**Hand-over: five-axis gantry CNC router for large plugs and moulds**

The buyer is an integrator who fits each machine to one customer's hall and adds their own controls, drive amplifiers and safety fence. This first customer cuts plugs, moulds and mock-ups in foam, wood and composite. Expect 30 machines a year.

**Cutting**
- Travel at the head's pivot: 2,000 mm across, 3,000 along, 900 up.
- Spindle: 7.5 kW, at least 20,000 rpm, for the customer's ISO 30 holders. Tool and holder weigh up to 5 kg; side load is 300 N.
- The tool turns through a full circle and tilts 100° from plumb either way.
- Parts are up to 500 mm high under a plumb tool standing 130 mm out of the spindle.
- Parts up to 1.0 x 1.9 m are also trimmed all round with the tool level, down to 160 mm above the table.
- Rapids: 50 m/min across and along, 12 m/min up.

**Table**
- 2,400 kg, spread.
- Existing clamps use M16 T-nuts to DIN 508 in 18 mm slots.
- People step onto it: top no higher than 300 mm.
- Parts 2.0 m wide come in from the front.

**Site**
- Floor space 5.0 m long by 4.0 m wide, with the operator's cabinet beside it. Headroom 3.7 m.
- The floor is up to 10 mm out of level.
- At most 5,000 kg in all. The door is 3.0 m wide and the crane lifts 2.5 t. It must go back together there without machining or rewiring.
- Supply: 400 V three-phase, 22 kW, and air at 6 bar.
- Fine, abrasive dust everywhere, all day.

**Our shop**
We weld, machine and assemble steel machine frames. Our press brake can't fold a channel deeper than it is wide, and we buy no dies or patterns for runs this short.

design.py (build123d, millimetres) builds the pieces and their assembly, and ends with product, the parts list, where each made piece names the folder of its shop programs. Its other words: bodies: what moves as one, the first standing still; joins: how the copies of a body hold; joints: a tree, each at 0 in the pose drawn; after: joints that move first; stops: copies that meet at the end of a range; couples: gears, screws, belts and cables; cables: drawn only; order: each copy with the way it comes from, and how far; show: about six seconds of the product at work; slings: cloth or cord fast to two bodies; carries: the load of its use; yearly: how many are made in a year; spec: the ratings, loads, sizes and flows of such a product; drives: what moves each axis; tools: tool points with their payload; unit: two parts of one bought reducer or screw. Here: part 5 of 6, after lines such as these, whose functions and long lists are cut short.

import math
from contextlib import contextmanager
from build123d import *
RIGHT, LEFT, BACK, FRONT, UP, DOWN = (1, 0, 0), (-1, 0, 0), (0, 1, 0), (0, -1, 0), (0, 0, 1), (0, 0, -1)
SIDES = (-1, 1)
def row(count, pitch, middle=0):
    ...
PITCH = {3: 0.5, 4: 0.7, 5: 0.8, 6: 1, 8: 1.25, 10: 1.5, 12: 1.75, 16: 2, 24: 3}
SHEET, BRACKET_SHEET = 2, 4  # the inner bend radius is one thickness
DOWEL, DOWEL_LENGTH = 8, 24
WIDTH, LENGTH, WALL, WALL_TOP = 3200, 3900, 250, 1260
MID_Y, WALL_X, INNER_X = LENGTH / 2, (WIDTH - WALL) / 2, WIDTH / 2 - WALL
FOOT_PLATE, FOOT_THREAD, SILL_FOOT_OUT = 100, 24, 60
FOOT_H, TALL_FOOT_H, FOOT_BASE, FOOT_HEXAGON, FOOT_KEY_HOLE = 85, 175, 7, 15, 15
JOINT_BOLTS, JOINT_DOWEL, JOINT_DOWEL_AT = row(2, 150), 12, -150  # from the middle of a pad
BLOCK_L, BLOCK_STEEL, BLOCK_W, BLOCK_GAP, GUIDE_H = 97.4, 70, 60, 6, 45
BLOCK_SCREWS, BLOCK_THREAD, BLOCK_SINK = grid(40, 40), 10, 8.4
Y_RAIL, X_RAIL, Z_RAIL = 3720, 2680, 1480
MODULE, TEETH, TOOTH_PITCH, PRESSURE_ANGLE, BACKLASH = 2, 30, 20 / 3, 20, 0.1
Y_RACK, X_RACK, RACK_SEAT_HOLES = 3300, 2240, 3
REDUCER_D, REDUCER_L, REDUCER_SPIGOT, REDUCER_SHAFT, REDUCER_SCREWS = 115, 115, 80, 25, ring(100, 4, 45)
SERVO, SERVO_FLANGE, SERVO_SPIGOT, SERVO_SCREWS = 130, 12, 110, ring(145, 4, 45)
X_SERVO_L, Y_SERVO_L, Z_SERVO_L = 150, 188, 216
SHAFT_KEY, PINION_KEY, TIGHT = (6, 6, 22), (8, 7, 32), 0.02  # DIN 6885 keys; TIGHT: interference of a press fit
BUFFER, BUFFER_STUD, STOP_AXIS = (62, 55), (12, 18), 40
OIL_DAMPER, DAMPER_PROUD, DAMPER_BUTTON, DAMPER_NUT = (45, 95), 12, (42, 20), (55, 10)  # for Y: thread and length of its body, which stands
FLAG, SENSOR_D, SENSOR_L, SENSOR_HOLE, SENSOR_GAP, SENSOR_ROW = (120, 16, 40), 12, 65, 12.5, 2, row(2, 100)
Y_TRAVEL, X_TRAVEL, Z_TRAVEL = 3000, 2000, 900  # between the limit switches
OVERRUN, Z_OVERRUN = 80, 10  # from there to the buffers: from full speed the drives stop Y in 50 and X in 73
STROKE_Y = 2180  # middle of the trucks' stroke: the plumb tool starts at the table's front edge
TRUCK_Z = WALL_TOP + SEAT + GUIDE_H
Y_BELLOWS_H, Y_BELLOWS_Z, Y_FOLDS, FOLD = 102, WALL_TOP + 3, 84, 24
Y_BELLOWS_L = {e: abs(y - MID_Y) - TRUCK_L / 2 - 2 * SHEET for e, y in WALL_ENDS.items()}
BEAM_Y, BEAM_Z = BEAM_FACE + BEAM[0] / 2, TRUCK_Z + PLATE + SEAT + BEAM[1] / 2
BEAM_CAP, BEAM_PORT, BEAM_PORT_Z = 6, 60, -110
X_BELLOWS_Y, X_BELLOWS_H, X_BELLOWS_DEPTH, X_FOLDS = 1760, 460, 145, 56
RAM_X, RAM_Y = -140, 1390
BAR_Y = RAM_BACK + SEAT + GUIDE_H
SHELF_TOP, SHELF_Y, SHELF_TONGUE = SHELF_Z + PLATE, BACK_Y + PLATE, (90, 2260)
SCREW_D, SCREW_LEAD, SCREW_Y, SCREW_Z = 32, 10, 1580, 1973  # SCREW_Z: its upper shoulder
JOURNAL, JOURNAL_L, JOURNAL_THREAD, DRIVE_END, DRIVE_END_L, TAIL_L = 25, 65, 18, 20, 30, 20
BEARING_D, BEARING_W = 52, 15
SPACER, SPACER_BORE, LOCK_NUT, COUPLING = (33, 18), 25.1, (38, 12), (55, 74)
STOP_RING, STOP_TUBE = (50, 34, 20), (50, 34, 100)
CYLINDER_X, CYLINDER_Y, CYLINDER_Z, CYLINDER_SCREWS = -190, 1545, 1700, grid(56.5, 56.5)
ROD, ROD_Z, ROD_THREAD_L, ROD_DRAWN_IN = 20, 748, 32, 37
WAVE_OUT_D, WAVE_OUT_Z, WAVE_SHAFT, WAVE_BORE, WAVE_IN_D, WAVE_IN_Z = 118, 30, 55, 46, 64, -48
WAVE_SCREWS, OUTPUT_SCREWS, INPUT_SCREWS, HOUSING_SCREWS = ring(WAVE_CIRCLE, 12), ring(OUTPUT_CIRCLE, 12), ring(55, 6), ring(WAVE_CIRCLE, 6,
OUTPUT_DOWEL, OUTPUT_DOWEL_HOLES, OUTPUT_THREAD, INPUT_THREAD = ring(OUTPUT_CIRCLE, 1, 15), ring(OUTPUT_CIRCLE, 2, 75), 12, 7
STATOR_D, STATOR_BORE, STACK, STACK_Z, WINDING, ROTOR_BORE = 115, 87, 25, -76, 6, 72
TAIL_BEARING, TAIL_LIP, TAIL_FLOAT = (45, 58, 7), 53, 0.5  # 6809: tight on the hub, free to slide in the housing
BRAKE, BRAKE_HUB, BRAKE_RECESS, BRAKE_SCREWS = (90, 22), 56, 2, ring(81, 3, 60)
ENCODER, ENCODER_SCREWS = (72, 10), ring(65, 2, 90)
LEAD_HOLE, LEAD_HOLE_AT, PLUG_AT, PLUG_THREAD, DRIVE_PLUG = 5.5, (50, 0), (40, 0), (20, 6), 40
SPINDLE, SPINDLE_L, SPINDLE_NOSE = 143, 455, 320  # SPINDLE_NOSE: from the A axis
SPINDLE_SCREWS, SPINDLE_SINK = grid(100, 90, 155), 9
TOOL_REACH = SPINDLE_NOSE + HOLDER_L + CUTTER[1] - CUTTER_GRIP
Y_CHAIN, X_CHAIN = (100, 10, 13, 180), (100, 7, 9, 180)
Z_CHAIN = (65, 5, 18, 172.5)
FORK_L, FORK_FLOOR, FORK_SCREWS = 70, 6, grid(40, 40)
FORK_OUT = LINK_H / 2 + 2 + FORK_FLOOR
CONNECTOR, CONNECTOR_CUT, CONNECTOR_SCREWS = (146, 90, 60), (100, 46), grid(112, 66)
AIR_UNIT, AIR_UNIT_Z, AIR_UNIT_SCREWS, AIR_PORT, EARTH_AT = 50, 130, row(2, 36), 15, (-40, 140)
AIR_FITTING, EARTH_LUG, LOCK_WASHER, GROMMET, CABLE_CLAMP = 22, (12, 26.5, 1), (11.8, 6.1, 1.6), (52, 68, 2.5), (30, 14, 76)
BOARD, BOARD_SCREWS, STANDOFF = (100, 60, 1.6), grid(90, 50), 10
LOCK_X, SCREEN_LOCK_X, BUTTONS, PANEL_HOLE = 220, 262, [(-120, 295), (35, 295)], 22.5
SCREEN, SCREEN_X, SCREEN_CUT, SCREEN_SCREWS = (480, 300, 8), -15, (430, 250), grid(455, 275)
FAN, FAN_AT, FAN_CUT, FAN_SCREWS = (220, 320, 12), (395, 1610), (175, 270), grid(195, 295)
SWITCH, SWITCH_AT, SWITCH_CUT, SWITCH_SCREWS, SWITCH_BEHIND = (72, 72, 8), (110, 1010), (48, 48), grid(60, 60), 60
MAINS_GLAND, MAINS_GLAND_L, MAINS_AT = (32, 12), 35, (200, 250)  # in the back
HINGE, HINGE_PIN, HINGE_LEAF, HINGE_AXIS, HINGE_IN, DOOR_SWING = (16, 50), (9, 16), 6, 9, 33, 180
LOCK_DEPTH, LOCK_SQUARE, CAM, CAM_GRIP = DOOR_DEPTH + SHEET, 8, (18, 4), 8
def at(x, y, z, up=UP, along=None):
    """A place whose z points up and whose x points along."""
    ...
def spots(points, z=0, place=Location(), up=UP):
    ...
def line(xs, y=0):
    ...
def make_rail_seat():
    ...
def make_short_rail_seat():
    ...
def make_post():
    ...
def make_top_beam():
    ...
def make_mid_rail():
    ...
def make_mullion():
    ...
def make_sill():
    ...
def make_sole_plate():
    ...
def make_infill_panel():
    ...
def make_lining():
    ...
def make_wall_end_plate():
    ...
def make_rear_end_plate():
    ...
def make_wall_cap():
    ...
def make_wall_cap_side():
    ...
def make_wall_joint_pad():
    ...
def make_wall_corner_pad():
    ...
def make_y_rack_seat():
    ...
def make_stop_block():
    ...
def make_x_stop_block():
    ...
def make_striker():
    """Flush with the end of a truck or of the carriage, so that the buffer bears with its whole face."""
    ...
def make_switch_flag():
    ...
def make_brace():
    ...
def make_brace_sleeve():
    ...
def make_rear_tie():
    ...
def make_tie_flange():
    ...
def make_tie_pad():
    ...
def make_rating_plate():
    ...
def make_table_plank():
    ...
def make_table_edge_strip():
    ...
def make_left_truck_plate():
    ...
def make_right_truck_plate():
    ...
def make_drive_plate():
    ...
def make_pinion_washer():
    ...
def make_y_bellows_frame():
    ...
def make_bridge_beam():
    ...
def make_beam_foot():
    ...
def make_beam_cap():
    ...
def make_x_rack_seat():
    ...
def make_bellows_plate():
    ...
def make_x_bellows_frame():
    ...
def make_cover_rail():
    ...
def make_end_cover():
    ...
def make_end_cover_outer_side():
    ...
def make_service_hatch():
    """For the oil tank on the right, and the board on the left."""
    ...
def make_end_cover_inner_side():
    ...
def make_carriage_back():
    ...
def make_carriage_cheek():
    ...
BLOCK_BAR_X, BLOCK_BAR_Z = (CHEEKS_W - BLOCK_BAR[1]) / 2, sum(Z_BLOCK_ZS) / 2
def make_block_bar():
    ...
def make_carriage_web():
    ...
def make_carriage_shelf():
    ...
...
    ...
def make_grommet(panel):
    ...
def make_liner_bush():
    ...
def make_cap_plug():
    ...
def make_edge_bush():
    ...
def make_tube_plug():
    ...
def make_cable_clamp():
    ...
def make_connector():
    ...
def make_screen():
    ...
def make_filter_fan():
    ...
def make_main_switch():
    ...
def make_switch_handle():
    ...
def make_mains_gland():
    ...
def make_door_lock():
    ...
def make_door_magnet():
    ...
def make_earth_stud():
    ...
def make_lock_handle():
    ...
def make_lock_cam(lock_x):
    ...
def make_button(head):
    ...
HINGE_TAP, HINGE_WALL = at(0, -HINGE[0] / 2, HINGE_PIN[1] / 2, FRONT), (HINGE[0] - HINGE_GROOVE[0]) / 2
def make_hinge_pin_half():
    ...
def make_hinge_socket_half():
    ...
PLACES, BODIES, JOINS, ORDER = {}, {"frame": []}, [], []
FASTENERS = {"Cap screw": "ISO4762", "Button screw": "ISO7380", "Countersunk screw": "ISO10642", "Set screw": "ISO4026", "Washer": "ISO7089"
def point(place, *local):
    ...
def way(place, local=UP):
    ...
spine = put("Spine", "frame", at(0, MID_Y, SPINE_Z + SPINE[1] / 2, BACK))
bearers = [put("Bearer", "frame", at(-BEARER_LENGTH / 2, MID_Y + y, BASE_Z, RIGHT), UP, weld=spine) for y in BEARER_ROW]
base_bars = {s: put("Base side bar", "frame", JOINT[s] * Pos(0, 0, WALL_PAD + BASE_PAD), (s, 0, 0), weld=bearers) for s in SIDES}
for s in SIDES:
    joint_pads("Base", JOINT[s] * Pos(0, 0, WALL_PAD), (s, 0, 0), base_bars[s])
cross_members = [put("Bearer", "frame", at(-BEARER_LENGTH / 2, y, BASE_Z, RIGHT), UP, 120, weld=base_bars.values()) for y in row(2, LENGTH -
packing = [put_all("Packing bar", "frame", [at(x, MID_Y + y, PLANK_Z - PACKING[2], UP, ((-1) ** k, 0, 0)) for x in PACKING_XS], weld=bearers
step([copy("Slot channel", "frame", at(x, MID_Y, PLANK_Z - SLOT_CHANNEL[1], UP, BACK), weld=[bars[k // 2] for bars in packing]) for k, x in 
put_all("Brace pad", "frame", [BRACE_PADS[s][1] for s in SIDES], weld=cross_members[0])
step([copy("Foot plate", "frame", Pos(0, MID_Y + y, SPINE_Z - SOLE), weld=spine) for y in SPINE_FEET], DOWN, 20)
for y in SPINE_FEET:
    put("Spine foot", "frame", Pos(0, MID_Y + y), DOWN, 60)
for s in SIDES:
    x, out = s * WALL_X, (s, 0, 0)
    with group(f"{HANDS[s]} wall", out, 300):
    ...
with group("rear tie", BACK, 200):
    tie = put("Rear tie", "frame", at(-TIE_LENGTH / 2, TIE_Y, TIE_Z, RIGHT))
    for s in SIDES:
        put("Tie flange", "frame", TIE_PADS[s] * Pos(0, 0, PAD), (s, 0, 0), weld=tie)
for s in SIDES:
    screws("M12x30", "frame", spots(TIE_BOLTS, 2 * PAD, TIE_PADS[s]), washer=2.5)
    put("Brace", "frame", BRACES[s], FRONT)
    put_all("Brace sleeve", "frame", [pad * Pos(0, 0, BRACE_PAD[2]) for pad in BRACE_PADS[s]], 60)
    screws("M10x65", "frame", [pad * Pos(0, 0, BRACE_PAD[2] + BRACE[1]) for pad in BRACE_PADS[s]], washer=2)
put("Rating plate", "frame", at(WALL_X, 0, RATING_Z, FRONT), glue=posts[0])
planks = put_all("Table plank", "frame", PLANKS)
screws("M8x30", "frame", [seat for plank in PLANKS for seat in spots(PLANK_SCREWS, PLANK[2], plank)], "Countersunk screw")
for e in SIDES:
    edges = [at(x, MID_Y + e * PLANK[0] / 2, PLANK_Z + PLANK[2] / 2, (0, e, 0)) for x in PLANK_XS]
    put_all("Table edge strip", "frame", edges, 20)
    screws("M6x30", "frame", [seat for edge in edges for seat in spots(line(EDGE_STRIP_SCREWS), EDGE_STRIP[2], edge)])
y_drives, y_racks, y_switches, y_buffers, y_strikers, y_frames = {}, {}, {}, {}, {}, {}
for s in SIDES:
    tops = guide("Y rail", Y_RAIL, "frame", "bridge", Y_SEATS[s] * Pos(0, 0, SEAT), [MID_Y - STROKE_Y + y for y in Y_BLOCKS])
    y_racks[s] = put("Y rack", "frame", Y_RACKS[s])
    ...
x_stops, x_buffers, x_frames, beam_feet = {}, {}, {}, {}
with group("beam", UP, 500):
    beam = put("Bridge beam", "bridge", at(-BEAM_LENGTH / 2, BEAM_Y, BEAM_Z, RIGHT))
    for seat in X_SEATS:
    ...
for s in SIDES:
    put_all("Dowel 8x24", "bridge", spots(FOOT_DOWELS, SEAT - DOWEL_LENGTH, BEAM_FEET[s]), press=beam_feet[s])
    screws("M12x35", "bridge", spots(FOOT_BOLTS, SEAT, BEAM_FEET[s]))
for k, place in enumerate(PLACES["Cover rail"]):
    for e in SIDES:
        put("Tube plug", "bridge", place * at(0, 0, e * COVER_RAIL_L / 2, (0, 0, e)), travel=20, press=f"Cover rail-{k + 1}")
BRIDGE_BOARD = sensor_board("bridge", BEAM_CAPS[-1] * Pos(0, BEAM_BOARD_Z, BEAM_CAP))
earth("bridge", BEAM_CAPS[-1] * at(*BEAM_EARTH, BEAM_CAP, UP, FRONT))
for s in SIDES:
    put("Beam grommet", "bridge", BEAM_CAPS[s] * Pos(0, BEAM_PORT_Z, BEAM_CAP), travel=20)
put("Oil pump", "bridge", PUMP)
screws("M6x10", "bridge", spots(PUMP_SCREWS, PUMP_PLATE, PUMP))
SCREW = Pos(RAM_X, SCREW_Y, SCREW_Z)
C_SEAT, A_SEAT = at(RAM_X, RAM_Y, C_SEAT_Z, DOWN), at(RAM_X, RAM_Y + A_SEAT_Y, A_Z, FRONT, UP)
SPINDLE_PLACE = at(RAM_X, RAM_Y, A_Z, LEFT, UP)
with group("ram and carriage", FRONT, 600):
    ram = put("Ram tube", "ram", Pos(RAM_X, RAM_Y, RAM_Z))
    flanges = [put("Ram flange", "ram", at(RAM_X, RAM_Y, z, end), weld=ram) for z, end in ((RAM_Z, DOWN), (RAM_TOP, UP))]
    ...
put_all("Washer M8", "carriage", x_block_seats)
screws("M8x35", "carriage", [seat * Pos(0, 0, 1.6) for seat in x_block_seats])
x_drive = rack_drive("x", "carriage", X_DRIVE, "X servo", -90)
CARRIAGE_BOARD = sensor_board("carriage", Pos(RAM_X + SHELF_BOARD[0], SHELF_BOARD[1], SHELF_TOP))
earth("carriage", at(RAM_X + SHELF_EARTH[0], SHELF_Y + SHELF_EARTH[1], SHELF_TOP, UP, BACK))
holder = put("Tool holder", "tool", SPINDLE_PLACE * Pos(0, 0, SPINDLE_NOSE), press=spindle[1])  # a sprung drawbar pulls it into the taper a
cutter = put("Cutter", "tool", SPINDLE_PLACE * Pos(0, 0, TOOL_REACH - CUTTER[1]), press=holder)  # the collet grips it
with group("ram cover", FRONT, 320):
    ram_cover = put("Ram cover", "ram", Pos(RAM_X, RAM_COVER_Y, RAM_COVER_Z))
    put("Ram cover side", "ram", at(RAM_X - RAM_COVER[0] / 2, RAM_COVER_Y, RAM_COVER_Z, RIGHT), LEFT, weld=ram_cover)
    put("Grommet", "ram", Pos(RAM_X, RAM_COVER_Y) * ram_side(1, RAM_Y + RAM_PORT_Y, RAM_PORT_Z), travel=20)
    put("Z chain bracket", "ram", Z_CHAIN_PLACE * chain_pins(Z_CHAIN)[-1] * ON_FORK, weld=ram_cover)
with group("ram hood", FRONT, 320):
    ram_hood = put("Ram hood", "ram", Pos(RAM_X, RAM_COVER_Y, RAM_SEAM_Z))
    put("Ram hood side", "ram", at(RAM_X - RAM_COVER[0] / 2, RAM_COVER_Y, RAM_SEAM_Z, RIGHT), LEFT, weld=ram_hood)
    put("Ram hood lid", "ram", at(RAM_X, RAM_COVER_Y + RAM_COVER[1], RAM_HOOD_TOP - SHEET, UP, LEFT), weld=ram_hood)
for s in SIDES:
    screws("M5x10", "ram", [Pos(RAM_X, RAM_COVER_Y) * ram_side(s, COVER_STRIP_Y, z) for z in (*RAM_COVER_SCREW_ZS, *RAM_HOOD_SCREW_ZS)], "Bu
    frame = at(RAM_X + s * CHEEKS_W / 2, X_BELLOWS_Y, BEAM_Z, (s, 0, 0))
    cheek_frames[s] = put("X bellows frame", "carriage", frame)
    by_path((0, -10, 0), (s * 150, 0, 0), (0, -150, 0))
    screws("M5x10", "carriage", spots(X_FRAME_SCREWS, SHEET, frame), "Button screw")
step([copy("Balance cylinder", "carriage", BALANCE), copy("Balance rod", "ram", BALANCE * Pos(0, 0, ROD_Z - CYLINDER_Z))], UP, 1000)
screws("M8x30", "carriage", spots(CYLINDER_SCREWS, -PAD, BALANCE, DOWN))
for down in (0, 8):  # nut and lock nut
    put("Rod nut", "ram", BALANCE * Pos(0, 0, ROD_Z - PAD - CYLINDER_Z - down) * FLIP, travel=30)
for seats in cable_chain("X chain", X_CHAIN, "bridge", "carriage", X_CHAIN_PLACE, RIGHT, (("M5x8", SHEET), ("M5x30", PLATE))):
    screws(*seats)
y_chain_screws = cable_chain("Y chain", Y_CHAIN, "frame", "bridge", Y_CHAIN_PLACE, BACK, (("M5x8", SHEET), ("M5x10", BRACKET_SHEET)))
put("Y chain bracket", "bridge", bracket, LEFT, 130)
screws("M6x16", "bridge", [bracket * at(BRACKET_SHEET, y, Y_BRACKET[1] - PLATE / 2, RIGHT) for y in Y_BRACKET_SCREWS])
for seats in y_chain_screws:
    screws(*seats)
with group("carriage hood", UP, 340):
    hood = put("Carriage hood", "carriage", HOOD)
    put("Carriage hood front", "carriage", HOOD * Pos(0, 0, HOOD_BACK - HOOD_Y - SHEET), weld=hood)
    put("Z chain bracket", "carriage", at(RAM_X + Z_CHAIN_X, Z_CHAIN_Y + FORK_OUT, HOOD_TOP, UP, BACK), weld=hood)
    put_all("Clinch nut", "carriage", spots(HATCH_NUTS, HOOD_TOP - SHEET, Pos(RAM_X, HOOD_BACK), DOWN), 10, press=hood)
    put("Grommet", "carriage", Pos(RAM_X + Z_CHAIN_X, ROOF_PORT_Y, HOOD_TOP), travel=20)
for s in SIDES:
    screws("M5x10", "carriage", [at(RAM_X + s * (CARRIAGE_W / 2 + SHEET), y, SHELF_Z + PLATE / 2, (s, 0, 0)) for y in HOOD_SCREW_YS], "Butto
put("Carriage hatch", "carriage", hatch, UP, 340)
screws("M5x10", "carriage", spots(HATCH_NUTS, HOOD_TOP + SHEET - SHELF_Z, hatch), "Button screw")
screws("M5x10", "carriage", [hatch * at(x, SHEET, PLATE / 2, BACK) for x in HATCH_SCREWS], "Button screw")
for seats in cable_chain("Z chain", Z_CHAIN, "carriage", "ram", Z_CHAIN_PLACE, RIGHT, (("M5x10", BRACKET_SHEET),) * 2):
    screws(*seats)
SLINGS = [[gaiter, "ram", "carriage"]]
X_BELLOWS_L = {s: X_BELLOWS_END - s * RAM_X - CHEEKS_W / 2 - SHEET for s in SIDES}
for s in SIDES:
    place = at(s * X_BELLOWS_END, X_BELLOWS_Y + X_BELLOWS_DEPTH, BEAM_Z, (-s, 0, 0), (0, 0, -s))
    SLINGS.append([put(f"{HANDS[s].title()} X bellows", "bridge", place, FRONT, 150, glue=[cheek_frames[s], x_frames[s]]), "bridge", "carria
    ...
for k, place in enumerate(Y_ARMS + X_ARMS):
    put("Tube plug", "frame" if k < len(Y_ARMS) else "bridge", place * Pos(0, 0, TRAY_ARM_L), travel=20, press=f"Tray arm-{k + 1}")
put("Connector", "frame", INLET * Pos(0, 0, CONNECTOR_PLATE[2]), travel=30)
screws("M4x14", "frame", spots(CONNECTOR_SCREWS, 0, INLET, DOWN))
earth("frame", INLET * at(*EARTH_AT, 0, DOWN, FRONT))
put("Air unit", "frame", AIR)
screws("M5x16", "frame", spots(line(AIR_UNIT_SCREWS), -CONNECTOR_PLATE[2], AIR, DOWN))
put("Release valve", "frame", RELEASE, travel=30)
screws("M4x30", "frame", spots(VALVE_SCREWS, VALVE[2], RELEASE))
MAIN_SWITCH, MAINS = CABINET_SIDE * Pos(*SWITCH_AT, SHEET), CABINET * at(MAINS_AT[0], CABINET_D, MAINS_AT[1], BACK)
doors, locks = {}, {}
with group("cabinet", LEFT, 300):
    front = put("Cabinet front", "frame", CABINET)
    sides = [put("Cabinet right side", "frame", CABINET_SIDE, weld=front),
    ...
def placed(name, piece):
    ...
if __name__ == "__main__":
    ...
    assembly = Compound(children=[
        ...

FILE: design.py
        *placed("Sill", make_sill()),  # Sill
        *placed("Mullion", make_mullion()),  # Mullion
        *placed("Mid rail", make_mid_rail()),  # Mid rail
        *placed("Post", make_post()),  # Post
        *placed("Top beam", make_top_beam()),  # Top beam
        *placed("Sole plate", make_sole_plate()),  # Sole plate
        *placed("Wall end plate", make_wall_end_plate()),  # Wall end plate
        *placed("Rear end plate", make_rear_end_plate()),  # Rear end plate
        *placed("Stop block", make_stop_block()),  # Stop block
        *placed("Switch flag", make_switch_flag()),  # Switch flag
        *placed("Rail seat", make_rail_seat()),  # Rail seat
        *placed("Short rail seat", make_short_rail_seat()),  # Short rail seat
        *placed("Y rack seat", make_y_rack_seat()),  # Y rack seat
        *placed("Wall joint pad", make_wall_joint_pad()),  # Wall joint pad
        *placed("Wall corner pad", make_wall_corner_pad()),  # Wall corner pad
        *placed("Tie pad", make_tie_pad()),  # Tie pad
        *placed("Lining", make_lining()),  # Lining
        *placed("Infill panel", make_infill_panel()),  # Infill panel
        *placed("Tray arm", make_tray_arm()),  # Tray arm
        *placed("Y chain tray", make_y_chain_tray()),  # Y chain tray
        *placed("Connector plate", make_connector_plate()),  # Connector plate
        *placed("Rear tie", make_rear_tie()),  # Rear tie
        *placed("Tie flange", make_tie_flange()),  # Tie flange
        *placed("Brace", make_brace()),  # Brace
        *placed("Brace sleeve", make_brace_sleeve()),  # Brace sleeve
        *placed("Rating plate", make_rating_plate()),  # Rating plate
        *placed("Table plank", make_table_plank()),  # Table plank
        *placed("Table edge strip", make_table_edge_strip()),  # Table edge strip
        *placed("Left truck plate", make_left_truck_plate()),  # Left truck plate
        *placed("Striker", make_striker()),  # Striker
        *placed("Drive plate", make_drive_plate()),  # Drive plate
        *placed("Pinion washer", make_pinion_washer()),  # Pinion washer
        *placed("Y bellows frame", make_y_bellows_frame()),  # Y bellows frame
        *placed("Right truck plate", make_right_truck_plate()),  # Right truck plate
        *placed("Bridge beam", make_bridge_beam()),  # Bridge beam
        *placed("X rack seat", make_x_rack_seat()),  # X rack seat
        *placed("Beam foot", make_beam_foot()),  # Beam foot
        *placed("Beam cap", make_beam_cap()),  # Beam cap
        *placed("Bellows plate", make_bellows_plate()),  # Bellows plate
        *placed("X stop block", make_x_stop_block()),  # X stop block
        *placed("Cover rail", make_cover_rail()),  # Cover rail
        *placed("X chain tray", make_x_chain_tray()),  # X chain tray
        *placed("X bellows frame", make_x_bellows_frame()),  # X bellows frame
        *placed("Sensor board", make_sensor_board()),  # Sensor board
        *placed("Ram tube", make_ram_tube()),  # Ram tube
        *placed("Ram flange", make_ram_flange()),  # Ram flange
        *placed("Bearing pad", make_bearing_pad()),  # Bearing pad
        *placed("Cover strip", make_cover_strip()),  # Cover strip
        *placed("Rod lug", make_rod_lug()),  # Rod lug
        *placed("Nut housing", make_nut_housing()),  # Nut housing
        *placed("Bearing block", make_bearing_block()),  # Bearing block
        *placed("Bearing cap", make_bearing_cap()),  # Bearing cap
        *placed("Tail cap", make_tail_cap()),  # Tail cap

        *placed("Bearing spacer", make_bearing_spacer()),  # Bearing spacer
        *placed("Z motor plate", make_z_motor_plate()),  # Z motor plate
        *placed("Coupling guard", make_coupling_guard()),  # Coupling guard
        *placed("Carriage back", make_carriage_back()),  # Carriage back
        *placed("Carriage cheek", make_carriage_cheek()),  # Carriage cheek
        *placed("Carriage web", make_carriage_web()),  # Carriage web
        *placed("Block bar", make_block_bar()),  # Block bar
        *placed("Carriage shelf", make_carriage_shelf()),  # Carriage shelf
        *placed("Pinion guard", make_pinion_guard()),  # Pinion guard
        *placed("Cylinder shelf", make_cylinder_shelf()),  # Cylinder shelf
        *placed("Head plate", make_head_plate()),  # Head plate
        *placed("Rotor hub", make_rotor_hub()),  # Rotor hub
        *placed("Motor housing", make_motor_housing()),  # Motor housing
        *placed("Drive cap", make_drive_cap()),  # Drive cap
        *placed("Yoke arm", make_yoke_arm()),  # Yoke arm
        *placed("Yoke plate", make_yoke_plate()),  # Yoke plate
        *placed("Cable liner", make_cable_liner()),  # Cable liner
        *placed("Spindle cradle", make_spindle_cradle()),  # Spindle cradle
        *placed("Ram cover", make_ram_cover()),  # Ram cover
        *placed("Ram cover side", make_ram_cover_side()),  # Ram cover side
        *placed("Z chain bracket", make_z_chain_bracket()),  # Z chain bracket
        *placed("Ram hood", make_ram_hood()),  # Ram hood
        *placed("Ram hood side", make_ram_hood_side()),  # Ram hood side
        *placed("Ram hood lid", make_ram_hood_lid()),  # Ram hood lid
        *placed("Y chain bracket", make_y_chain_bracket()),  # Y chain bracket
        *placed("Carriage hood", make_carriage_hood()),  # Carriage hood
        *placed("Carriage hood front", make_carriage_hood_front()),  # Carriage hood front
        *placed("Carriage hatch", make_carriage_hatch()),  # Carriage hatch
        *placed("End cover", make_end_cover()),  # End cover
        *placed("End cover outer side", make_end_cover_outer_side()),  # End cover outer side
        *placed("End cover inner side", make_end_cover_inner_side()),  # End cover inner side
        *placed("Service hatch", make_service_hatch()),  # Service hatch
        *placed("Wall cap", make_wall_cap()),  # Wall cap
        *placed("Wall cap side", make_wall_cap_side()),  # Wall cap side
        *placed("Cabinet front", make_cabinet_front()),  # Cabinet front
        *placed("Cabinet right side", make_cabinet_right_side()),  # Cabinet right side
        *placed("Cabinet left side", make_cabinet_left_side()),  # Cabinet left side
        *placed("Keyboard box", make_keyboard_box()),  # Keyboard box
        *placed("Keyboard shelf", make_keyboard_shelf()),  # Keyboard shelf
        *placed("Cabinet shell", make_cabinet_shell()),  # Cabinet shell
        *placed("Plinth tube", make_plinth_tube()),  # Plinth tube
        *placed("Lower door", make_lower_door()),  # Lower door
        *placed("Upper door", make_upper_door()),  # Upper door
        *placed("Keyboard door", make_keyboard_door()),  # Keyboard door
        *placed("Screen door", make_screen_door()),  # Screen door
        *placed("Levelling foot", make_levelling_foot()),  # Levelling foot
        *placed("Spine foot", make_spine_foot()),  # Spine foot
        *placed("Foot nut", make_nut(FOOT_THREAD, 36, 12)),  # Foot nut
        *placed("Tall levelling foot", make_tall_levelling_foot()),  # Tall levelling foot
        *placed("Dowel 12x36", make_dowel(JOINT_DOWEL, 36)),  # Dowel 12x36
        *placed("Washer M12", make_ring(24, 13, 2.5)),  # Washer M12
        *placed("Washer M10", make_ring(20, 10.5, 2)),  # Washer M10
        *placed("Y rail", make_rail(Y_RAIL)),  # Y rail
        *placed("Guide block", make_guide_block()),  # Guide block
        *placed("Y rack", make_rack(Y_RACK)),  # Y rack
        *placed("Limit switch", make_limit_switch()),  # Limit switch
        *placed("Switch nut", make_nut(SENSOR_D, 18, 6)),  # Switch nut
        *placed("Reducer case", make_reducer_case()),  # Reducer case
        *placed("Reducer output", make_reducer_output()),  # Reducer output
        *placed("Reducer input", make_reducer_input()),  # Reducer input
        *placed("Pinion key", make_key(PINION_KEY)),  # Pinion key
        *placed("Pinion", make_pinion()),  # Pinion
        *placed("Y servo", make_servo(Y_SERVO_L)),  # Y servo
        *placed("Y servo rotor", make_servo_rotor(Y_SERVO_L)),  # Y servo rotor
        *placed("Shaft key", make_key(SHAFT_KEY)),  # Shaft key
        *placed("Buffer", make_buffer()),  # Buffer
        *placed("Oil damper", make_oil_damper()),  # Oil damper
        *placed("Damper nut", make_nut(OIL_DAMPER[0], *DAMPER_NUT)),  # Damper nut
        *placed("X rail", make_rail(X_RAIL)),  # X rail
        *placed("X rack", make_rack(X_RACK)),  # X rack
        *placed("Dowel 8x24", make_dowel(DOWEL, DOWEL_LENGTH)),  # Dowel 8x24
        *placed("Tube plug", make_tube_plug()),  # Tube plug
        *placed("Standoff", make_standoff()),  # Standoff
        *placed("Earth lug", make_earth_lug()),  # Earth lug
        *placed("Lock washer", make_ring(*LOCK_WASHER)),  # Lock washer
        *placed("Beam grommet", make_grommet(BEAM_CAP)),  # Beam grommet
        *placed("Oil pump", make_oil_pump()),  # Oil pump
        *placed("Z rail", make_rail(Z_RAIL)),  # Z rail
        *placed("Ball screw", make_ball_screw()),  # Ball screw
        *placed("Ball nut", make_ball_nut()),  # Ball nut
        *placed("Stop ring", make_ring(*STOP_RING)),  # Stop ring
        *placed("Stop tube", make_ring(*STOP_TUBE)),  # Stop tube
        *placed("Screw gaiter", make_screw_gaiter()),  # Screw gaiter
        *placed("Thrust bearing outer ring", make_ring(BEARING_D, 34, 2 * BEARING_W)),  # Thrust bearing outer ring
        *placed("Thrust bearing inner ring", make_ring(33.6, JOURNAL, 2 * BEARING_W)),  # Thrust bearing inner ring
        *placed("Tail bearing outer ring", make_ring(BEARING_D, 34, BEARING_W)),  # Tail bearing outer ring
        *placed("Tail bearing inner ring", make_ring(33.6, JOURNAL, BEARING_W)),  # Tail bearing inner ring
        *placed("Circlip", make_circlip()),  # Circlip
        *placed("Bearing lock nut", make_nut(JOURNAL, *LOCK_NUT)),  # Bearing lock nut
        *placed("Coupling", make_coupling()),  # Coupling
        *placed("Cable clamp", make_cable_clamp()),  # Cable clamp
        *placed("Z servo", make_servo(Z_SERVO_L)),  # Z servo
        *placed("Z servo rotor", make_servo_rotor(Z_SERVO_L)),  # Z servo rotor
        *placed("Oil manifold", make_oil_manifold()),  # Oil manifold
        *placed("Truck manifold", make_truck_manifold()),  # Truck manifold
        *placed("Oil nozzle", make_oil_nozzle()),  # Oil nozzle
        *placed("Washer M8", make_ring(16, 8.4, 1.6)),  # Washer M8
        *placed("Wave housing", make_wave_housing()),  # Wave housing
        *placed("Wave output", make_wave_output()),  # Wave output
        *placed("Wave generator", make_wave_generator()),  # Wave generator
        *placed("Motor rotor", make_ring(STATOR_BORE - 1.2, ROTOR_BORE, STACK)),  # Motor rotor
        *placed("Hub bearing outer ring", make_ring(TAIL_BEARING[1], 49.4, TAIL_BEARING[2])),  # Hub bearing outer ring
        *placed("Hub bearing inner ring", make_ring(49, TAIL_BEARING[0], TAIL_BEARING[2])),  # Hub bearing inner ring
        *placed("Motor stator", make_stator()),  # Motor stator
        *placed("Brake", make_brake()),  # Brake
        *placed("Brake disc", make_brake_disc()),  # Brake disc
        *placed("Encoder", make_encoder()),  # Encoder
        *placed("Encoder ring", make_encoder_ring()),  # Encoder ring
        *placed("Drive socket", make_drive_socket()),  # Drive socket
        *placed("Liner bush", make_liner_bush()),  # Liner bush
        *placed("Edge bush", make_edge_bush()),  # Edge bush
        *placed("Cap plug", make_cap_plug()),  # Cap plug
        *placed("Spindle motor", make_spindle_motor()),  # Spindle motor
        *placed("Spindle shaft", make_spindle_shaft()),  # Spindle shaft
        *placed("Spindle terminal box", make_spindle_terminal_box()),  # Spindle terminal box
        *placed("Spindle cowl", make_spindle_cowl()),  # Spindle cowl
        *placed("X servo", make_servo(X_SERVO_L)),  # X servo
        *placed("X servo rotor", make_servo_rotor(X_SERVO_L)),  # X servo rotor
        *placed("Tool holder", make_tool_holder()),  # Tool holder
        *placed("Cutter", make_cutter()),  # Cutter
        *placed("Grommet", make_grommet(SHEET)),  # Grommet
        *placed("Washer M5", make_ring(10, 5.3, 1)),  # Washer M5
        *placed("Balance cylinder", make_balance_cylinder()),  # Balance cylinder
        *placed("Balance rod", make_balance_rod()),  # Balance rod
        *placed("Rod nut", make_nut(16, 24, 8)),  # Rod nut
        *placed("X chain", make_chain(X_CHAIN)),  # X chain
        *placed("X chain end", make_chain_end(X_CHAIN)),  # X chain end
        *placed("Y chain", make_chain(Y_CHAIN)),  # Y chain
        *placed("Y chain end", make_chain_end(Y_CHAIN)),  # Y chain end
        *placed("Clinch nut", make_clinch_nut()),  # Clinch nut
        *placed("Z chain", make_chain(Z_CHAIN)),  # Z chain
        *placed("Z chain end", make_chain_end(Z_CHAIN)),  # Z chain end
        *placed("Left X bellows", make_bellows(X_BELLOWS_H, X_BELLOWS_DEPTH, X_BELLOWS_L[-1], X_FOLDS)),  # Left X bellows
        *placed("Y bellows", make_bellows(WALL, Y_BELLOWS_H, Y_BELLOWS_L[-1], Y_FOLDS)),  # Y bellows
        *placed("Rear Y bellows", make_bellows(WALL, Y_BELLOWS_H, Y_BELLOWS_L[1], Y_FOLDS)),  # Rear Y bellows
        *placed("Right X bellows", make_bellows(X_BELLOWS_H, X_BELLOWS_DEPTH, X_BELLOWS_L[1], X_FOLDS)),  # Right X bellows
        *placed("Connector", make_connector()),  # Connector
        *placed("Air unit", make_air_unit()),  # Air unit
        *placed("Release valve", make_release_valve()),  # Release valve
        *placed("Earth stud", make_earth_stud()),  # Earth stud
        *placed("Filter fan", make_filter_fan()),  # Filter fan
        *placed("Main switch", make_main_switch()),  # Main switch
        *placed("Switch handle", make_switch_handle()),  # Switch handle
        *placed("Mains gland", make_mains_gland()),  # Mains gland
        *placed("Gland nut", make_nut(MAINS_GLAND[0], 41, 7)),  # Gland nut
        *placed("Earth nut", make_nut(6, 10, 5.2)),  # Earth nut
        *placed("Door magnet", make_door_magnet()),  # Door magnet
        *placed("Door lock", make_door_lock()),  # Door lock
        *placed("Lock handle", make_lock_handle()),  # Lock handle
        *placed("Panel nut", make_nut(22, 27, 5)),  # Panel nut
        *placed("Long lock cam", make_lock_cam(LOCK_X)),  # Long lock cam
        *placed("Start button", make_button(26)),  # Start button
        *placed("Stop button", make_button(40)),  # Stop button
        *placed("Hinge pin half", make_hinge_pin_half()),  # Hinge pin half
        *placed("Hinge socket half", make_hinge_socket_half()),  # Hinge socket half
        *placed("Short lock cam", make_lock_cam(SCREEN_LOCK_X)),  # Short lock cam
        *placed("Screen", make_screen()),  # Screen
        *placed("Button screw M5x10", make_button_screw(5, 10)),  # Button screw M5x10
        *placed("Cap screw M3x6", make_cap_screw(3, 6)),  # Cap screw M3x6
        *placed("Cap screw M3x16", make_cap_screw(3, 16)),  # Cap screw M3x16
        *placed("Cap screw M4x8", make_cap_screw(4, 8)),  # Cap screw M4x8
        *placed("Cap screw M4x14", make_cap_screw(4, 14)),  # Cap screw M4x14
        *placed("Cap screw M4x30", make_cap_screw(4, 30)),  # Cap screw M4x30
        *placed("Cap screw M4x35", make_cap_screw(4, 35)),  # Cap screw M4x35
        *placed("Cap screw M4x55", make_cap_screw(4, 55)),  # Cap screw M4x55
        *placed("Cap screw M5x8", make_cap_screw(5, 8)),  # Cap screw M5x8
        *placed("Cap screw M5x10", make_cap_screw(5, 10)),  # Cap screw M5x10
        *placed("Cap screw M5x16", make_cap_screw(5, 16)),  # Cap screw M5x16
        *placed("Cap screw M5x25", make_cap_screw(5, 25)),  # Cap screw M5x25
        *placed("Cap screw M5x30", make_cap_screw(5, 30)),  # Cap screw M5x30
        *placed("Cap screw M6x8", make_cap_screw(6, 8)),  # Cap screw M6x8
        *placed("Cap screw M6x10", make_cap_screw(6, 10)),  # Cap screw M6x10
        *placed("Cap screw M6x16", make_cap_screw(6, 16)),  # Cap screw M6x16
        *placed("Cap screw M6x20", make_cap_screw(6, 20)),  # Cap screw M6x20
        *placed("Cap screw M6x25", make_cap_screw(6, 25)),  # Cap screw M6x25
        *placed("Cap screw M6x30", make_cap_screw(6, 30)),  # Cap screw M6x30
        *placed("Cap screw M8x25", make_cap_screw(8, 25)),  # Cap screw M8x25
        *placed("Cap screw M8x30", make_cap_screw(8, 30)),  # Cap screw M8x30
        *placed("Cap screw M8x35", make_cap_screw(8, 35)),  # Cap screw M8x35
        *placed("Cap screw M10x35", make_cap_screw(10, 35)),  # Cap screw M10x35
        *placed("Cap screw M10x40", make_cap_screw(10, 40)),  # Cap screw M10x40
        *placed("Cap screw M10x65", make_cap_screw(10, 65)),  # Cap screw M10x65
        *placed("Cap screw M10x100", make_cap_screw(10, 100)),  # Cap screw M10x100
        *placed("Cap screw M12x30", make_cap_screw(12, 30)),  # Cap screw M12x30
        *placed("Cap screw M12x35", make_cap_screw(12, 35)),  # Cap screw M12x35
        *placed("Cap screw M12x45", make_cap_screw(12, 45)),  # Cap screw M12x45
        *placed("Cap screw M12x50", make_cap_screw(12, 50)),  # Cap screw M12x50
        *placed("Cap screw M16x35", make_cap_screw(16, 35)),  # Cap screw M16x35
        *placed("Countersunk screw M8x20", make_countersunk_screw(8, 20)),  # Countersunk screw M8x20
        *placed("Countersunk screw M8x30", make_countersunk_screw(8, 30)),  # Countersunk screw M8x30
        *placed("Set screw M4x6", make_set_screw(4, 6)),  # Set screw M4x6
        *placed("Set screw M6x16", make_set_screw(6, 16)),  # Set screw M6x16
    ])


# ================================================================ Product
STEEL, SHEET_STEEL, ALUMINIUM = "mild steel S235", "steel DC01", "aluminium 6061-T6"
WHITE, GREEN, GREY, BLACK, TABLE_GREY = "#e4e4e2 paint", "#6ea83a paint", "#4b4e50 paint", "#1c1e1e paint", "#656664 paint"
MADE = {
    (STEEL, WHITE): ["Post", "Top beam", "Mid rail", "Mullion", "Sill", "Sole plate", "Foot plate", "Wall end plate", "Rear end plate", "Wall joint pad", "Wall corner pad",
        "Y rack seat", "Stop block", "X stop block", "Switch flag", "Brace", "Brace pad", "Rear tie", "Tie flange", "Tie pad", "Bearer", "Base side bar", "Base joint pad",
        "Base corner pad", "Spine", "Packing bar", "Bridge beam", "Beam foot", "Beam cap", "X rack seat", "Bellows plate", "Cover rail", "Tray arm", "Connector plate"],
    (SHEET_STEEL, WHITE): ["Lining", "Y chain tray", "X chain tray", "Cabinet shell", "Cabinet front", "Cabinet left side", "Cabinet right side", "Lower door",
        "Upper door", "Keyboard door", "Screen door", "Keyboard box", "Keyboard shelf"],
    (SHEET_STEEL, GREEN): ["Infill panel", "Wall cap", "Wall cap side", "End cover", "End cover outer side", "End cover inner side", "Service hatch", "Carriage hood",
        "Carriage hood front", "Carriage hatch", "Ram cover", "Ram cover side", "Ram hood", "Ram hood side", "Ram hood lid", "Z chain bracket"],
    (SHEET_STEEL, BLACK): ["Y bellows frame", "X bellows frame", "Y chain bracket", "Coupling guard"],
    (SHEET_STEEL, GREY): ["Pinion guard"],
    (STEEL, TABLE_GREY): ["Table plank", "Slot channel"],
    (STEEL, GREY): ["Left truck plate", "Right truck plate", "Carriage back", "Carriage cheek", "Block bar", "Carriage web", "Carriage shelf",
        "Cylinder shelf"],
    (STEEL, BLACK): ["Ram tube", "Ram flange", "Rail seat", "Short rail seat", "Bearing pad", "Cover strip", "Rod lug", "Plinth tube"],
    (STEEL, "blackened steel"): ["Brace sleeve", "Pinion washer", "Drive plate", "Nut housing", "Bearing block", "Bearing cap", "Tail cap", "Z motor plate",
        "Striker", "Yoke plate", "Yoke arm", "Spindle cradle"],
    ("steel C45", "blackened steel"): ["Bearing spacer", "Rotor hub"],
    (ALUMINIUM, "black anodised"): ["Head plate", "Motor housing", "Drive cap", "Rating plate"],
    (ALUMINIUM, "anodised aluminium"): ["Table edge strip", "Cable liner"],
    ("FR4", "green"): ["Sensor board"],
}


def threads(places, d, depth, male=False, pitch=None):
    return [{"male": male, "d": d, "pitch": pitch or PITCH[d], "from": point(place), "to": point(place, 0, 0, -depth)} for place in places]


def bought(name, material, finish, grams, *tapped):
    return {"bought": name, "material": material, "finish": finish, "grams": grams, **({"threads": sum(tapped, [])} if tapped else {})}


GUIDE = "profile rail and carriage 30, standard, cut to length, 38.7 kN, with double seals and scrapers"
RACK_SET = "helical rack and pinion, module 2, 30 teeth, hardened and ground"
PLANETARY = "planetary reducer 115, 10 to 1, 140 N m, 280 N m in an emergency stop"
WAVE = "strain wave reducer, hollow unit 40 with pilot, 100 to 1, 265 N m, bore 46"
BALL_SCREW = "ball screw and nut 32 x 10, thread 1146 long, 47.1 kN"
FRAMELESS = "frameless torque motor 115 x 25, bore 72, 48 V 20 A, 4.3 N m"
SPRING_BRAKE = "spring-applied brake 5 N m, 24 V 15 W, splined hub, bore 45 with two flats"
RING_ENCODER = "multi-turn absolute ring encoder 72, bore 45, 5 V, 19 bit and 16 bit of turns, battery-backed"
ELECTROSPINDLE = "spindle motor ISO 30, 380 V 7.5 kW, 24000 rpm, with fan, drawbar, tool sensors, thermal switches and T-nuts"
AIR_CYLINDER = "ISO air cylinder 63 x 930, with two magnetic switches, 1682 N pull at 6 bar"
SERVOS = {"X servo": ("AC servo motor 130, 400 V 1.3 kW, 5 N m, 3000 rpm at most, absolute encoder", 6800), "Y servo": ("AC servo motor 130, 400 V 2 kW, 9.5 N m, 3000 rpm at most, absolute encoder", 8600),
          "Z servo": ("AC servo motor 130, 400 V 2 kW, 9.5 N m, 3000 rpm at most, absolute encoder, 12 N m brake", 10200)}
CHAINS = {"X chain": ("cable chain 45 x 100, R 145, 22 links, ends with tie combs", 2900), "Y chain": ("cable chain 45 x 100, R 145, 29 links, ends with tie combs", 3800), "Z chain": ("cable chain 45 x 65, R 150, 29 links, ends with tie combs", 3200)}
PANEL_THREAD = threads([Pos(0, 0, -1)], 22, 16, True, 1.5)
FOOT_STUD = threads([Pos(0, 0, FOOT_H)], FOOT_THREAD, FOOT_H - FOOT_BASE, True)
FLAG_HINGE = "weld-on lift-off flag hinge 16 x 50, grooved pin, 180 degrees, 40 kg a pair"
CABINET_LOCK = "quarter-turn cabinet lock M22, with detent, locked by key"
ISOLATOR = "rotary main switch 400 V 32 A, 3 poles, with detent, for a padlock, shrouded terminals"
BOUGHT = {
    **{name: {"bought": f"{FASTENERS[name.rpartition(' ')[0]]} {name.split()[-1]}"} for name in PLACES if name.rpartition(" ")[0] in FASTENERS},
    "Foot nut": {"bought": "ISO4035 M24"},
    "Switch nut": {"bought": "ISO4035 M12x1"},
    "Rod nut": {"bought": "ISO4035 M16x1.5"},
    "Tail bearing inner ring": bought("sealed ball bearing 6205-2RS, 25 x 52 x 15", "bearing steel", "ground steel", 45),
    "Tail bearing outer ring": bought("sealed ball bearing 6205-2RS, 25 x 52 x 15", "bearing steel", "ground steel", 85),
    "Thrust bearing inner ring": bought("angular contact ball bearing pair 7205 DB, 25 x 52 x 30", "bearing steel", "ground steel", 90),
    "Thrust bearing outer ring": bought("angular contact ball bearing pair 7205 DB, 25 x 52 x 30", "bearing steel", "ground steel", 170),
    "Hub bearing inner ring": bought("ball bearing 6809-2RS, 45 x 58 x 7", "bearing steel", "ground steel", 16),
    "Hub bearing outer ring": bought("ball bearing 6809-2RS, 45 x 58 x 7", "bearing steel", "ground steel", 24),
    "Bearing lock nut": bought("self-locking bearing nut M25 x 1.5", "steel", "blackened steel", 50, threads([Pos(0, 0, LOCK_NUT[1])], JOURNAL, LOCK_NUT[1], pitch=1.5)),
    "Panel nut": bought("panel nut M22 x 1.5", "brass", "nickel", 10, threads([Pos(0, 0, 5)], 22, 5, pitch=1.5)),
    "Standoff": bought("hexagon standoff M3 x 10, male and female", "brass", "nickel", 2, threads([Pos(0, 0, STANDOFF)], 3, 6), threads([Pos(0, 0, 0)], 3, 5, True)),
    "Shaft key": bought("parallel key DIN 6885 B 6 x 6 x 22", "steel C45", "bright steel", 6),
    "Pinion key": bought("parallel key DIN 6885 B 8 x 7 x 32", "steel C45", "bright steel", 14),
    "Levelling foot": bought("machine levelling foot M24 x 85, hexagon top, base 110, 3000 kg", "steel", "zinc steel", 790, FOOT_STUD),
    "Spine foot": bought("machine levelling foot M24 x 85, hexagon socket, locking patch, base 110, 3000 kg", "steel", "zinc steel", 750, FOOT_STUD),
    "Tall levelling foot": bought("machine levelling foot M24 x 175, base 110, 3000 kg", "steel", "zinc steel", 1180, threads([Pos(0, 0, TALL_FOOT_H)], FOOT_THREAD, TALL_FOOT_H - FOOT_BASE - FOOT_HEXAGON, True)),
    "Buffer": bought("elastomer profile damper 62 x 55, stroke 25, 360 J, stud M12", "TPE", "black rubber", 110, threads([Pos(0, 0, 0)], *BUFFER_STUD, True)),
    "Oil damper": bought("hydraulic safety shock absorber M45 x 1.5, stroke 23, 680 J", "steel", "blackened steel", 1150, threads([Pos(0, 0, DAMPER_PROUD)], *OIL_DAMPER, True, 1.5)),
    "Damper nut": bought("lock nut M45 x 1.5 for the shock absorber", "steel", "blackened steel", 80, threads([Pos(0, 0, DAMPER_NUT[1])], OIL_DAMPER[0], DAMPER_NUT[1], pitch=1.5)),
    "Stop ring": bought("polyurethane buffer ring 50 x 34 x 20", "TPU", "black rubber", 25),
    "Stop tube": bought("polyurethane buffer tube 50 x 34 x 100", "TPU", "black rubber", 125),
    "Screw gaiter": bought("round folded screw cover 88 x 56, 100 to 1050 long, with breather", "fabric", "black fabric", 250),
    "Limit switch": bought("inductive proximity sensor M12, PNP, 24 V, 4 mm", "brass", "nickel", 30, threads([Pos(0, 0, SENSOR_L)], SENSOR_D, SENSOR_L, True, 1)),
    **{f"{axis} rail": bought(GUIDE, "bearing steel", "ground steel", round(4.47 * length)) for axis, length in zip("XYZ", (X_RAIL, Y_RAIL, Z_RAIL))},
    "Guide block": bought(GUIDE, "bearing steel", "ground steel", 880, threads(spots(BLOCK_SCREWS, GUIDE_H), 8, BLOCK_THREAD)),
    **{f"{axis} rack": bought(RACK_SET, "hardened steel C45", "ground steel", 4 * length) for axis, length in zip("XY", (X_RACK, Y_RACK))},
    "Pinion": bought(RACK_SET, "hardened steel 16MnCr5", "ground steel", 620),
    "Reducer case": bought(PLANETARY, "alloy steel", "grey steel", 4600, threads(spots(SERVO_SCREWS, REDUCER_L), 8, 20), threads(spots(REDUCER_SCREWS, up=DOWN), 8, 18)),
    "Reducer output": bought(PLANETARY, "alloy steel", "bright steel", 1600, threads([OUTPUT_END], 8, 19)),
    "Reducer input": bought(PLANETARY, "alloy steel", "bright steel", 450),
    **{name: bought(title, "aluminium and steel", "black paint", round(0.72 * grams)) for name, (title, grams) in SERVOS.items()},
    **{f"{name} rotor": bought(title, "steel", "bright steel", round(0.28 * grams)) for name, (title, grams) in SERVOS.items()},
    "Ball screw": bought(BALL_SCREW, "bearing steel", "bright steel", 6450, threads([Pos(0, 0, JOURNAL_L)], JOURNAL, JOURNAL_THREAD, True, 1.5)),
    "Ball nut": bought(BALL_SCREW, "bearing steel", "grey steel", 935),
    "Coupling": bought("double disc coupling 55 x 74, keyed bores 20 and 22, 40 N m", "aluminium", "aluminium", 420, threads(COUPLING_TAPS, 6, 17.5)),
    "Balance cylinder": bought(AIR_CYLINDER, "aluminium", "anodised aluminium", 4600, threads(spots(CYLINDER_SCREWS, up=DOWN), 8, 16)),
    "Balance rod": bought(AIR_CYLINDER, "chromed steel C45", "chrome", 2700, threads([Pos(0, 0, 0)], 16, ROD_THREAD_L, True, 1.5)),
    "Wave housing": bought(WAVE, "alloy steel", "blackened steel", 5400),
    "Wave output": bought(WAVE, "bearing steel", "bright steel", 1650, threads(spots(OUTPUT_SCREWS, WAVE_OUT_Z), 6, OUTPUT_THREAD)),
    "Wave generator": bought(WAVE, "alloy steel", "bright steel", 650, threads(spots(INPUT_SCREWS, WAVE_IN_Z, up=DOWN), 4, INPUT_THREAD)),
    "Motor stator": bought(FRAMELESS, "laminated silicon steel", "copper", 880),
    "Motor rotor": bought(FRAMELESS, "steel ring with neodymium magnets", "nickel", 330),
    "Brake": bought(SPRING_BRAKE, "steel", "zinc steel", 520, threads(spots(ENCODER_SCREWS, BRAKE_RECESS - BRAKE[1], up=DOWN), 3, 8)),
    "Brake disc": bought(SPRING_BRAKE, "steel", "grey steel", 150),
    "Encoder": bought(RING_ENCODER, "PBT-GF30", "black plastic", 30),
    "Encoder ring": bought(RING_ENCODER, "steel", "nickel", 115, threads(RING_TAPS, 4, RING_WALL)),
    "Drive socket": bought("keyed hybrid connector M23, 30 A, with its plug", "brass", "nickel", 110, threads([Pos(0, 0, 0)], *PLUG_THREAD, True, 1.5)),
    "Spindle motor": bought(ELECTROSPINDLE, "aluminium", "aluminium", 19600, threads([at(x, SPINDLE / 2, z, BACK) for z, x in SPINDLE_SCREWS], 8, 17)),
    "Spindle shaft": bought(ELECTROSPINDLE, "hardened steel", "ground steel", 5000),
    "Spindle cowl": bought(ELECTROSPINDLE, "PA6-GF30", "black plastic", 800),
    "Spindle terminal box": bought(ELECTROSPINDLE, "PA6-GF30", "black plastic", 600),
    "Tool holder": bought("tool holder ISO 30, ER32 collet 16", "hardened steel", "blackened steel", 800),
    "Cutter": bought("round-nose router cutter 16 x 110", "high-speed steel", "grey steel", 140),
    "Y bellows": bought("folded way cover 250 x 102, front, 180 to 3550 long", "fabric", "black fabric", 2900),
    "Rear Y bellows": bought("folded way cover 250 x 102, rear, 180 to 3550 long", "fabric", "black fabric", 2900),
    "Left X bellows": bought("folded way cover 460 x 145, left, 130 to 2400 long", "fabric", "black fabric", 3000),
    "Right X bellows": bought("folded way cover 460 x 145, right, 130 to 2400 long", "fabric", "black fabric", 3000),
    **{name: bought(title, "PA6-GF30", "black plastic", grams) for name, (title, grams) in CHAINS.items()},
    **{f"{name} end": bought(title, "steel", "black paint", 450, threads(spots(FORK_SCREWS, 0, at(0, -FORK_OUT, 0, FRONT)), 5, FORK_FLOOR)) for name, (title, _) in CHAINS.items()},
    "Oil pump": bought("central oil pump 1.2 l with filler cap and float switch, 24 V 30 W", "PA6", "light grey plastic", 2600),
    "Earth lug": bought("ring cable lug M6, 6 mm2", "copper, tinned", "tin", 2),
    "Lock washer": bought("spring lock washer DIN 127 M6", "spring steel", "zinc steel", 1),
    "Grommet": bought("rubber grommet for a 60 mm hole, 60 x 52, 2 mm panel", "rubber EPDM", "black rubber", 11),
    "Liner bush": bought("plastic flanged plain bush 35 x 39 x 8", "acetal (POM)", "grey plastic", 4),
    "Edge bush": bought("cable edge bush 35 x 30 for tube", "PA6", "black plastic", 2),
    "Cap plug": bought("rubber blanking plug 39", "rubber EPDM", "black rubber", 12),
    "Tube plug": bought("ribbed plug for square tube 40 x 5", "LDPE", "black plastic", 10),
    "Cable clamp": bought("rubber-lined cable clamp 30 on a post, M8", "steel", "black paint", 45, threads([Pos(0, 0, 0)], 8, 12, True)),
    "Beam grommet": bought("rubber grommet for a 60 mm hole, 60 x 52, 6 mm panel", "rubber EPDM", "black rubber", 14),
    "Clinch nut": {"bought": "CLINCH M5"},
    "Earth nut": {"bought": "ISO4032 M6"},
    "Earth stud": bought("weld-on earth stud M6 x 10, with contact flange", "steel 4.8", "copper", 4, threads([Pos(0, 0, 12)], 6, 10, True)),
    "Circlip": {**bought("circlip DIN 471 25 x 1.2", "spring steel", "blackened steel", 2), "flexible": True},
    "Door magnet": bought("pot magnet 16 x 18, M4, 15 N", "steel", "zinc steel", 26, threads([at(0, 0, 0, DOWN)], 4, 7)),
    "Oil manifold": bought("oil metering manifold, 10 outlets", "brass", "brass", 330),
    "Truck manifold": bought("oil metering manifold, 5 outlets", "brass", "brass", 200),
    "Oil nozzle": bought("oil drip nozzle M6, swivel inlet 4", "brass", "brass", 14, threads([Pos(0, 0, 0)], 6, 8, True)),
    "Release valve": bought("3/2 solenoid air valve, normally shut, push-in 6, with silencer, 10 bar, 24 V 3 W", "aluminium", "anodised aluminium", 130),
    "Air unit": bought("relieving air filter regulator G1/4, 10 bar, 700 l/min each way, two outlets", "aluminium", "grey paint", 380, threads(spots(line(AIR_UNIT_SCREWS), up=DOWN), 5, 10)),

    "Connector": bought("keyed heavy-duty modular connector 500 V 40 A, with its hood", "aluminium", "black paint", 900, threads(spots(CONNECTOR_SCREWS, up=DOWN), 4, 7)),
    "Screen": bought("panel monitor 19.5 inch, 24 V 25 W", "aluminium", "#14141e paint", 4200, threads(spots(SCREEN_SCREWS, up=DOWN), 4, 7)),
    "Filter fan": bought("filter fan 220 x 320, 24 V 12 W", "ABS V0", "#bdb6b8 plastic", 1100, threads(spots(FAN_SCREWS, up=DOWN), 4, 7)),
    "Main switch": bought(ISOLATOR, "PA6 V0", "light grey plastic", 220, threads(spots(SWITCH_SCREWS, up=DOWN), 4, 7)),
    "Switch handle": bought(ISOLATOR, "PA6 V0", "black plastic", 20),
    "Mains gland": bought("cable gland M32 x 1.5 with strain relief", "PA6", "grey plastic", 35, threads([Pos(0, 0, 0)], *MAINS_GLAND, True, 1.5)),
    "Gland nut": bought("lock nut M32 x 1.5", "PA6", "grey plastic", 5, threads([Pos(0, 0, 7)], MAINS_GLAND[0], 7, pitch=1.5)),
    "Hinge pin half": bought(FLAG_HINGE, STEEL, WHITE, 66),
    "Hinge socket half": bought(FLAG_HINGE, STEEL, WHITE, 38, threads([HINGE_TAP], 4, (HINGE[0] - HINGE_PIN[0]) / 2)),
    "Door lock": bought(CABINET_LOCK, "zinc", "black paint", 130, PANEL_THREAD),
    "Lock handle": bought(CABINET_LOCK, "zinc", "black paint", 60, threads([at(0, 0, -LOCK_DEPTH - CAM[1], DOWN)], 6, 10)),
    "Long lock cam": bought("lock cam 75, square 8", "steel", "zinc steel", 33),
    "Short lock cam": bought("lock cam 33, square 8", "steel", "zinc steel", 15),
    "Start button": bought("push button 22 mm, 24 V, 1 NO", "PA6", "#3c4a3e plastic", 30, PANEL_THREAD),
    "Stop button": bought("emergency stop button 22 mm, 40 mm head, 24 V, 2 NC", "PA6", "#8c2622 plastic", 50, PANEL_THREAD),
}


def joint(name, kind, on, moves, where, axis, **more):
    return {"name": name, "type": kind, "on": on, "moves": moves, "at": where, "axis": list(axis), **more}


RACK_DRIVES = [("y", y_drives[-1], y_racks[-1], -1), ("y", y_drives[1], y_racks[1], 1), ("x", x_drive, x_rack, 1)]
RANGES = {"y": row(2, Y_TRAVEL + 2 * OVERRUN, STROKE_Y - MID_Y), "x": row(2, X_TRAVEL + 2 * OVERRUN, -RAM_X), "z": [-Z_OVERRUN, Z_TRAVEL + Z_OVERRUN]}
PLUMB = -90  # the A axis, with the tool pointing down

product = {
    "name": "High-rail five-axis gantry CNC router",
    "yearly": 30,
    "pieces": {**{name: {"folder": name.lower().replace(" ", "_"), "material": material, "finish": finish} for (material, finish), names in MADE.items() for name in names}, **BOUGHT},
    "bodies": BODIES,
    "joins": JOINS,
    # Within these ranges the controller keeps tool and head out of three zones, worked out with the tool's length:
    #   the table (the lowest 310 of Z serve a tilted or level tool, so a plumb one clears 590), the walls with their braces and all before y = 0,
    #   and the carriage and beam (a tool that points back and above level, in the top 250 of Z)
    "joints": [
        joint("y", "slide", "frame", "bridge", [0, MID_Y, TRUCK_Z], BACK, range=RANGES["y"]),
        joint("x", "slide", "bridge", "carriage", [RAM_X, SHELF_Y, BEAM_Z], RIGHT, range=RANGES["x"], after={"c": 90}),  # a level tool is turned along the walls first
        joint("z", "slide", "carriage", "ram", [RAM_X, BAR_Y, BLOCK_BAR_Z], UP, range=RANGES["z"]),
        joint("c", "hinge", "ram", "yoke", point(C_SEAT), UP, range=[-220, 220]),
        joint("a", "hinge", "yoke", "head", point(A_SEAT), BACK, range=[PLUMB - 120, PLUMB + 120]),
        joint("spindle", "hinge", "head", "tool", point(SPINDLE_PLACE, 0, 0, SPINDLE_NOSE), LEFT),
        joint("z screw", "hinge", "ram", "z screw", point(SCREW), UP),
        *[joint(f"{d['name']} {part}", "hinge", d["on"], f"{d['name']} {part}", d["at"], UP) for _, d, _, _ in RACK_DRIVES for part in ("pinion", "rotor")],
        *[joint(f"{d['name']} rotor", "hinge", d["on"], f"{d['name']} rotor", point(d["seat"]), way(d["seat"], DOWN)) for d in (c_drive, a_drive)],
        *[joint(body, "hinge", "frame", body, point(pin), way(pin, DOWN), range=[0, DOOR_SWING], holds_by=drag, **({"after": {f"{body} lock": 90}} if body in locks else {}))
          for body, (pin, _, drag) in doors.items()],
        joint("main switch", "hinge", "frame", "main switch", point(MAIN_SWITCH), way(MAIN_SWITCH), range=[0, 90], holds_by=main_switch),
        *[joint(f"{body} lock", "hinge", body, f"{body} lock", point(lock), way(lock), range=[0, 90], holds_by=parts) for body, (lock, parts) in locks.items()],
    ],
    "couples": [
        *[{"follows": f"{d['name']} pinion", "drive": axis, "ratio": -hand * 360 / (TEETH * TOOTH_PITCH), "between": [d["pinion"], rack], "unit": True} for axis, d, rack, hand in RACK_DRIVES],
        *[{"follows": f"{d['name']} rotor", "drive": f"{d['name']} pinion", "ratio": 10, "between": [d["input"], d["output"]], "unit": True} for _, d, _, _ in RACK_DRIVES],
        {"follows": "z screw", "drive": "z", "ratio": 360 / SCREW_LEAD, "between": [screw, ball_nut], "unit": True},
        *[{"follows": f"{d['name']} rotor", "drive": d["name"], "ratio": -100, "between": [d["generator"], d["output"]], "unit": True} for d in (c_drive, a_drive)],
    ],
    "stops": [
        *[{"joint": "y", "at": end, "between": [y_strikers[s, e], y_buffers[s, e]]} for s in SIDES for e, end in zip(SIDES, RANGES["y"])],
        *[{"joint": "x", "at": end, "between": [x_strikers[s], x_buffers[s]]} for s, end in zip(SIDES, RANGES["x"])],
        *[{"joint": "z", "at": end, "between": [stop, ball_nut]} for stop, end in zip(stop_rings, RANGES["z"])],
        *[{"joint": body, "at": 0, "between": [door, front]} for body, (_, door, _) in doors.items()],
    ],
    "drives": [
        {"joint": "y", "by": y_drives[-1]["by"], "rated": 5600, "peak": 13300, "speed": 1000},  # both Y servos in step, though only the left is named
        {"joint": "x", "by": x_drive["by"], "rated": 1470, "peak": 3800, "speed": 1000},  # 5 N m x 10 x 0.94 / 31.8 mm
        {"joint": "z", "by": z_servo, "rated": 5370, "peak": 12700, "speed": 250, "brake": True},  # the screw bears 1550 rpm
        *[{"joint": d["name"], "by": d["by"], "rated": 265, "peak": 480, "speed": 100, "brake": True} for d in (c_drive, a_drive)],  # peak: 6.4 N m at 30 A x 100 x 0.75
        {"joint": "spindle", "by": spindle[:2], "rated": 6, "peak": 7.2, "speed": 144000},
    ],
    "tools": [{"on": cutter, "at": point(SPINDLE_PLACE, 0, 0, TOOL_REACH), "payload_kg": 5}],
    "slings": SLINGS,
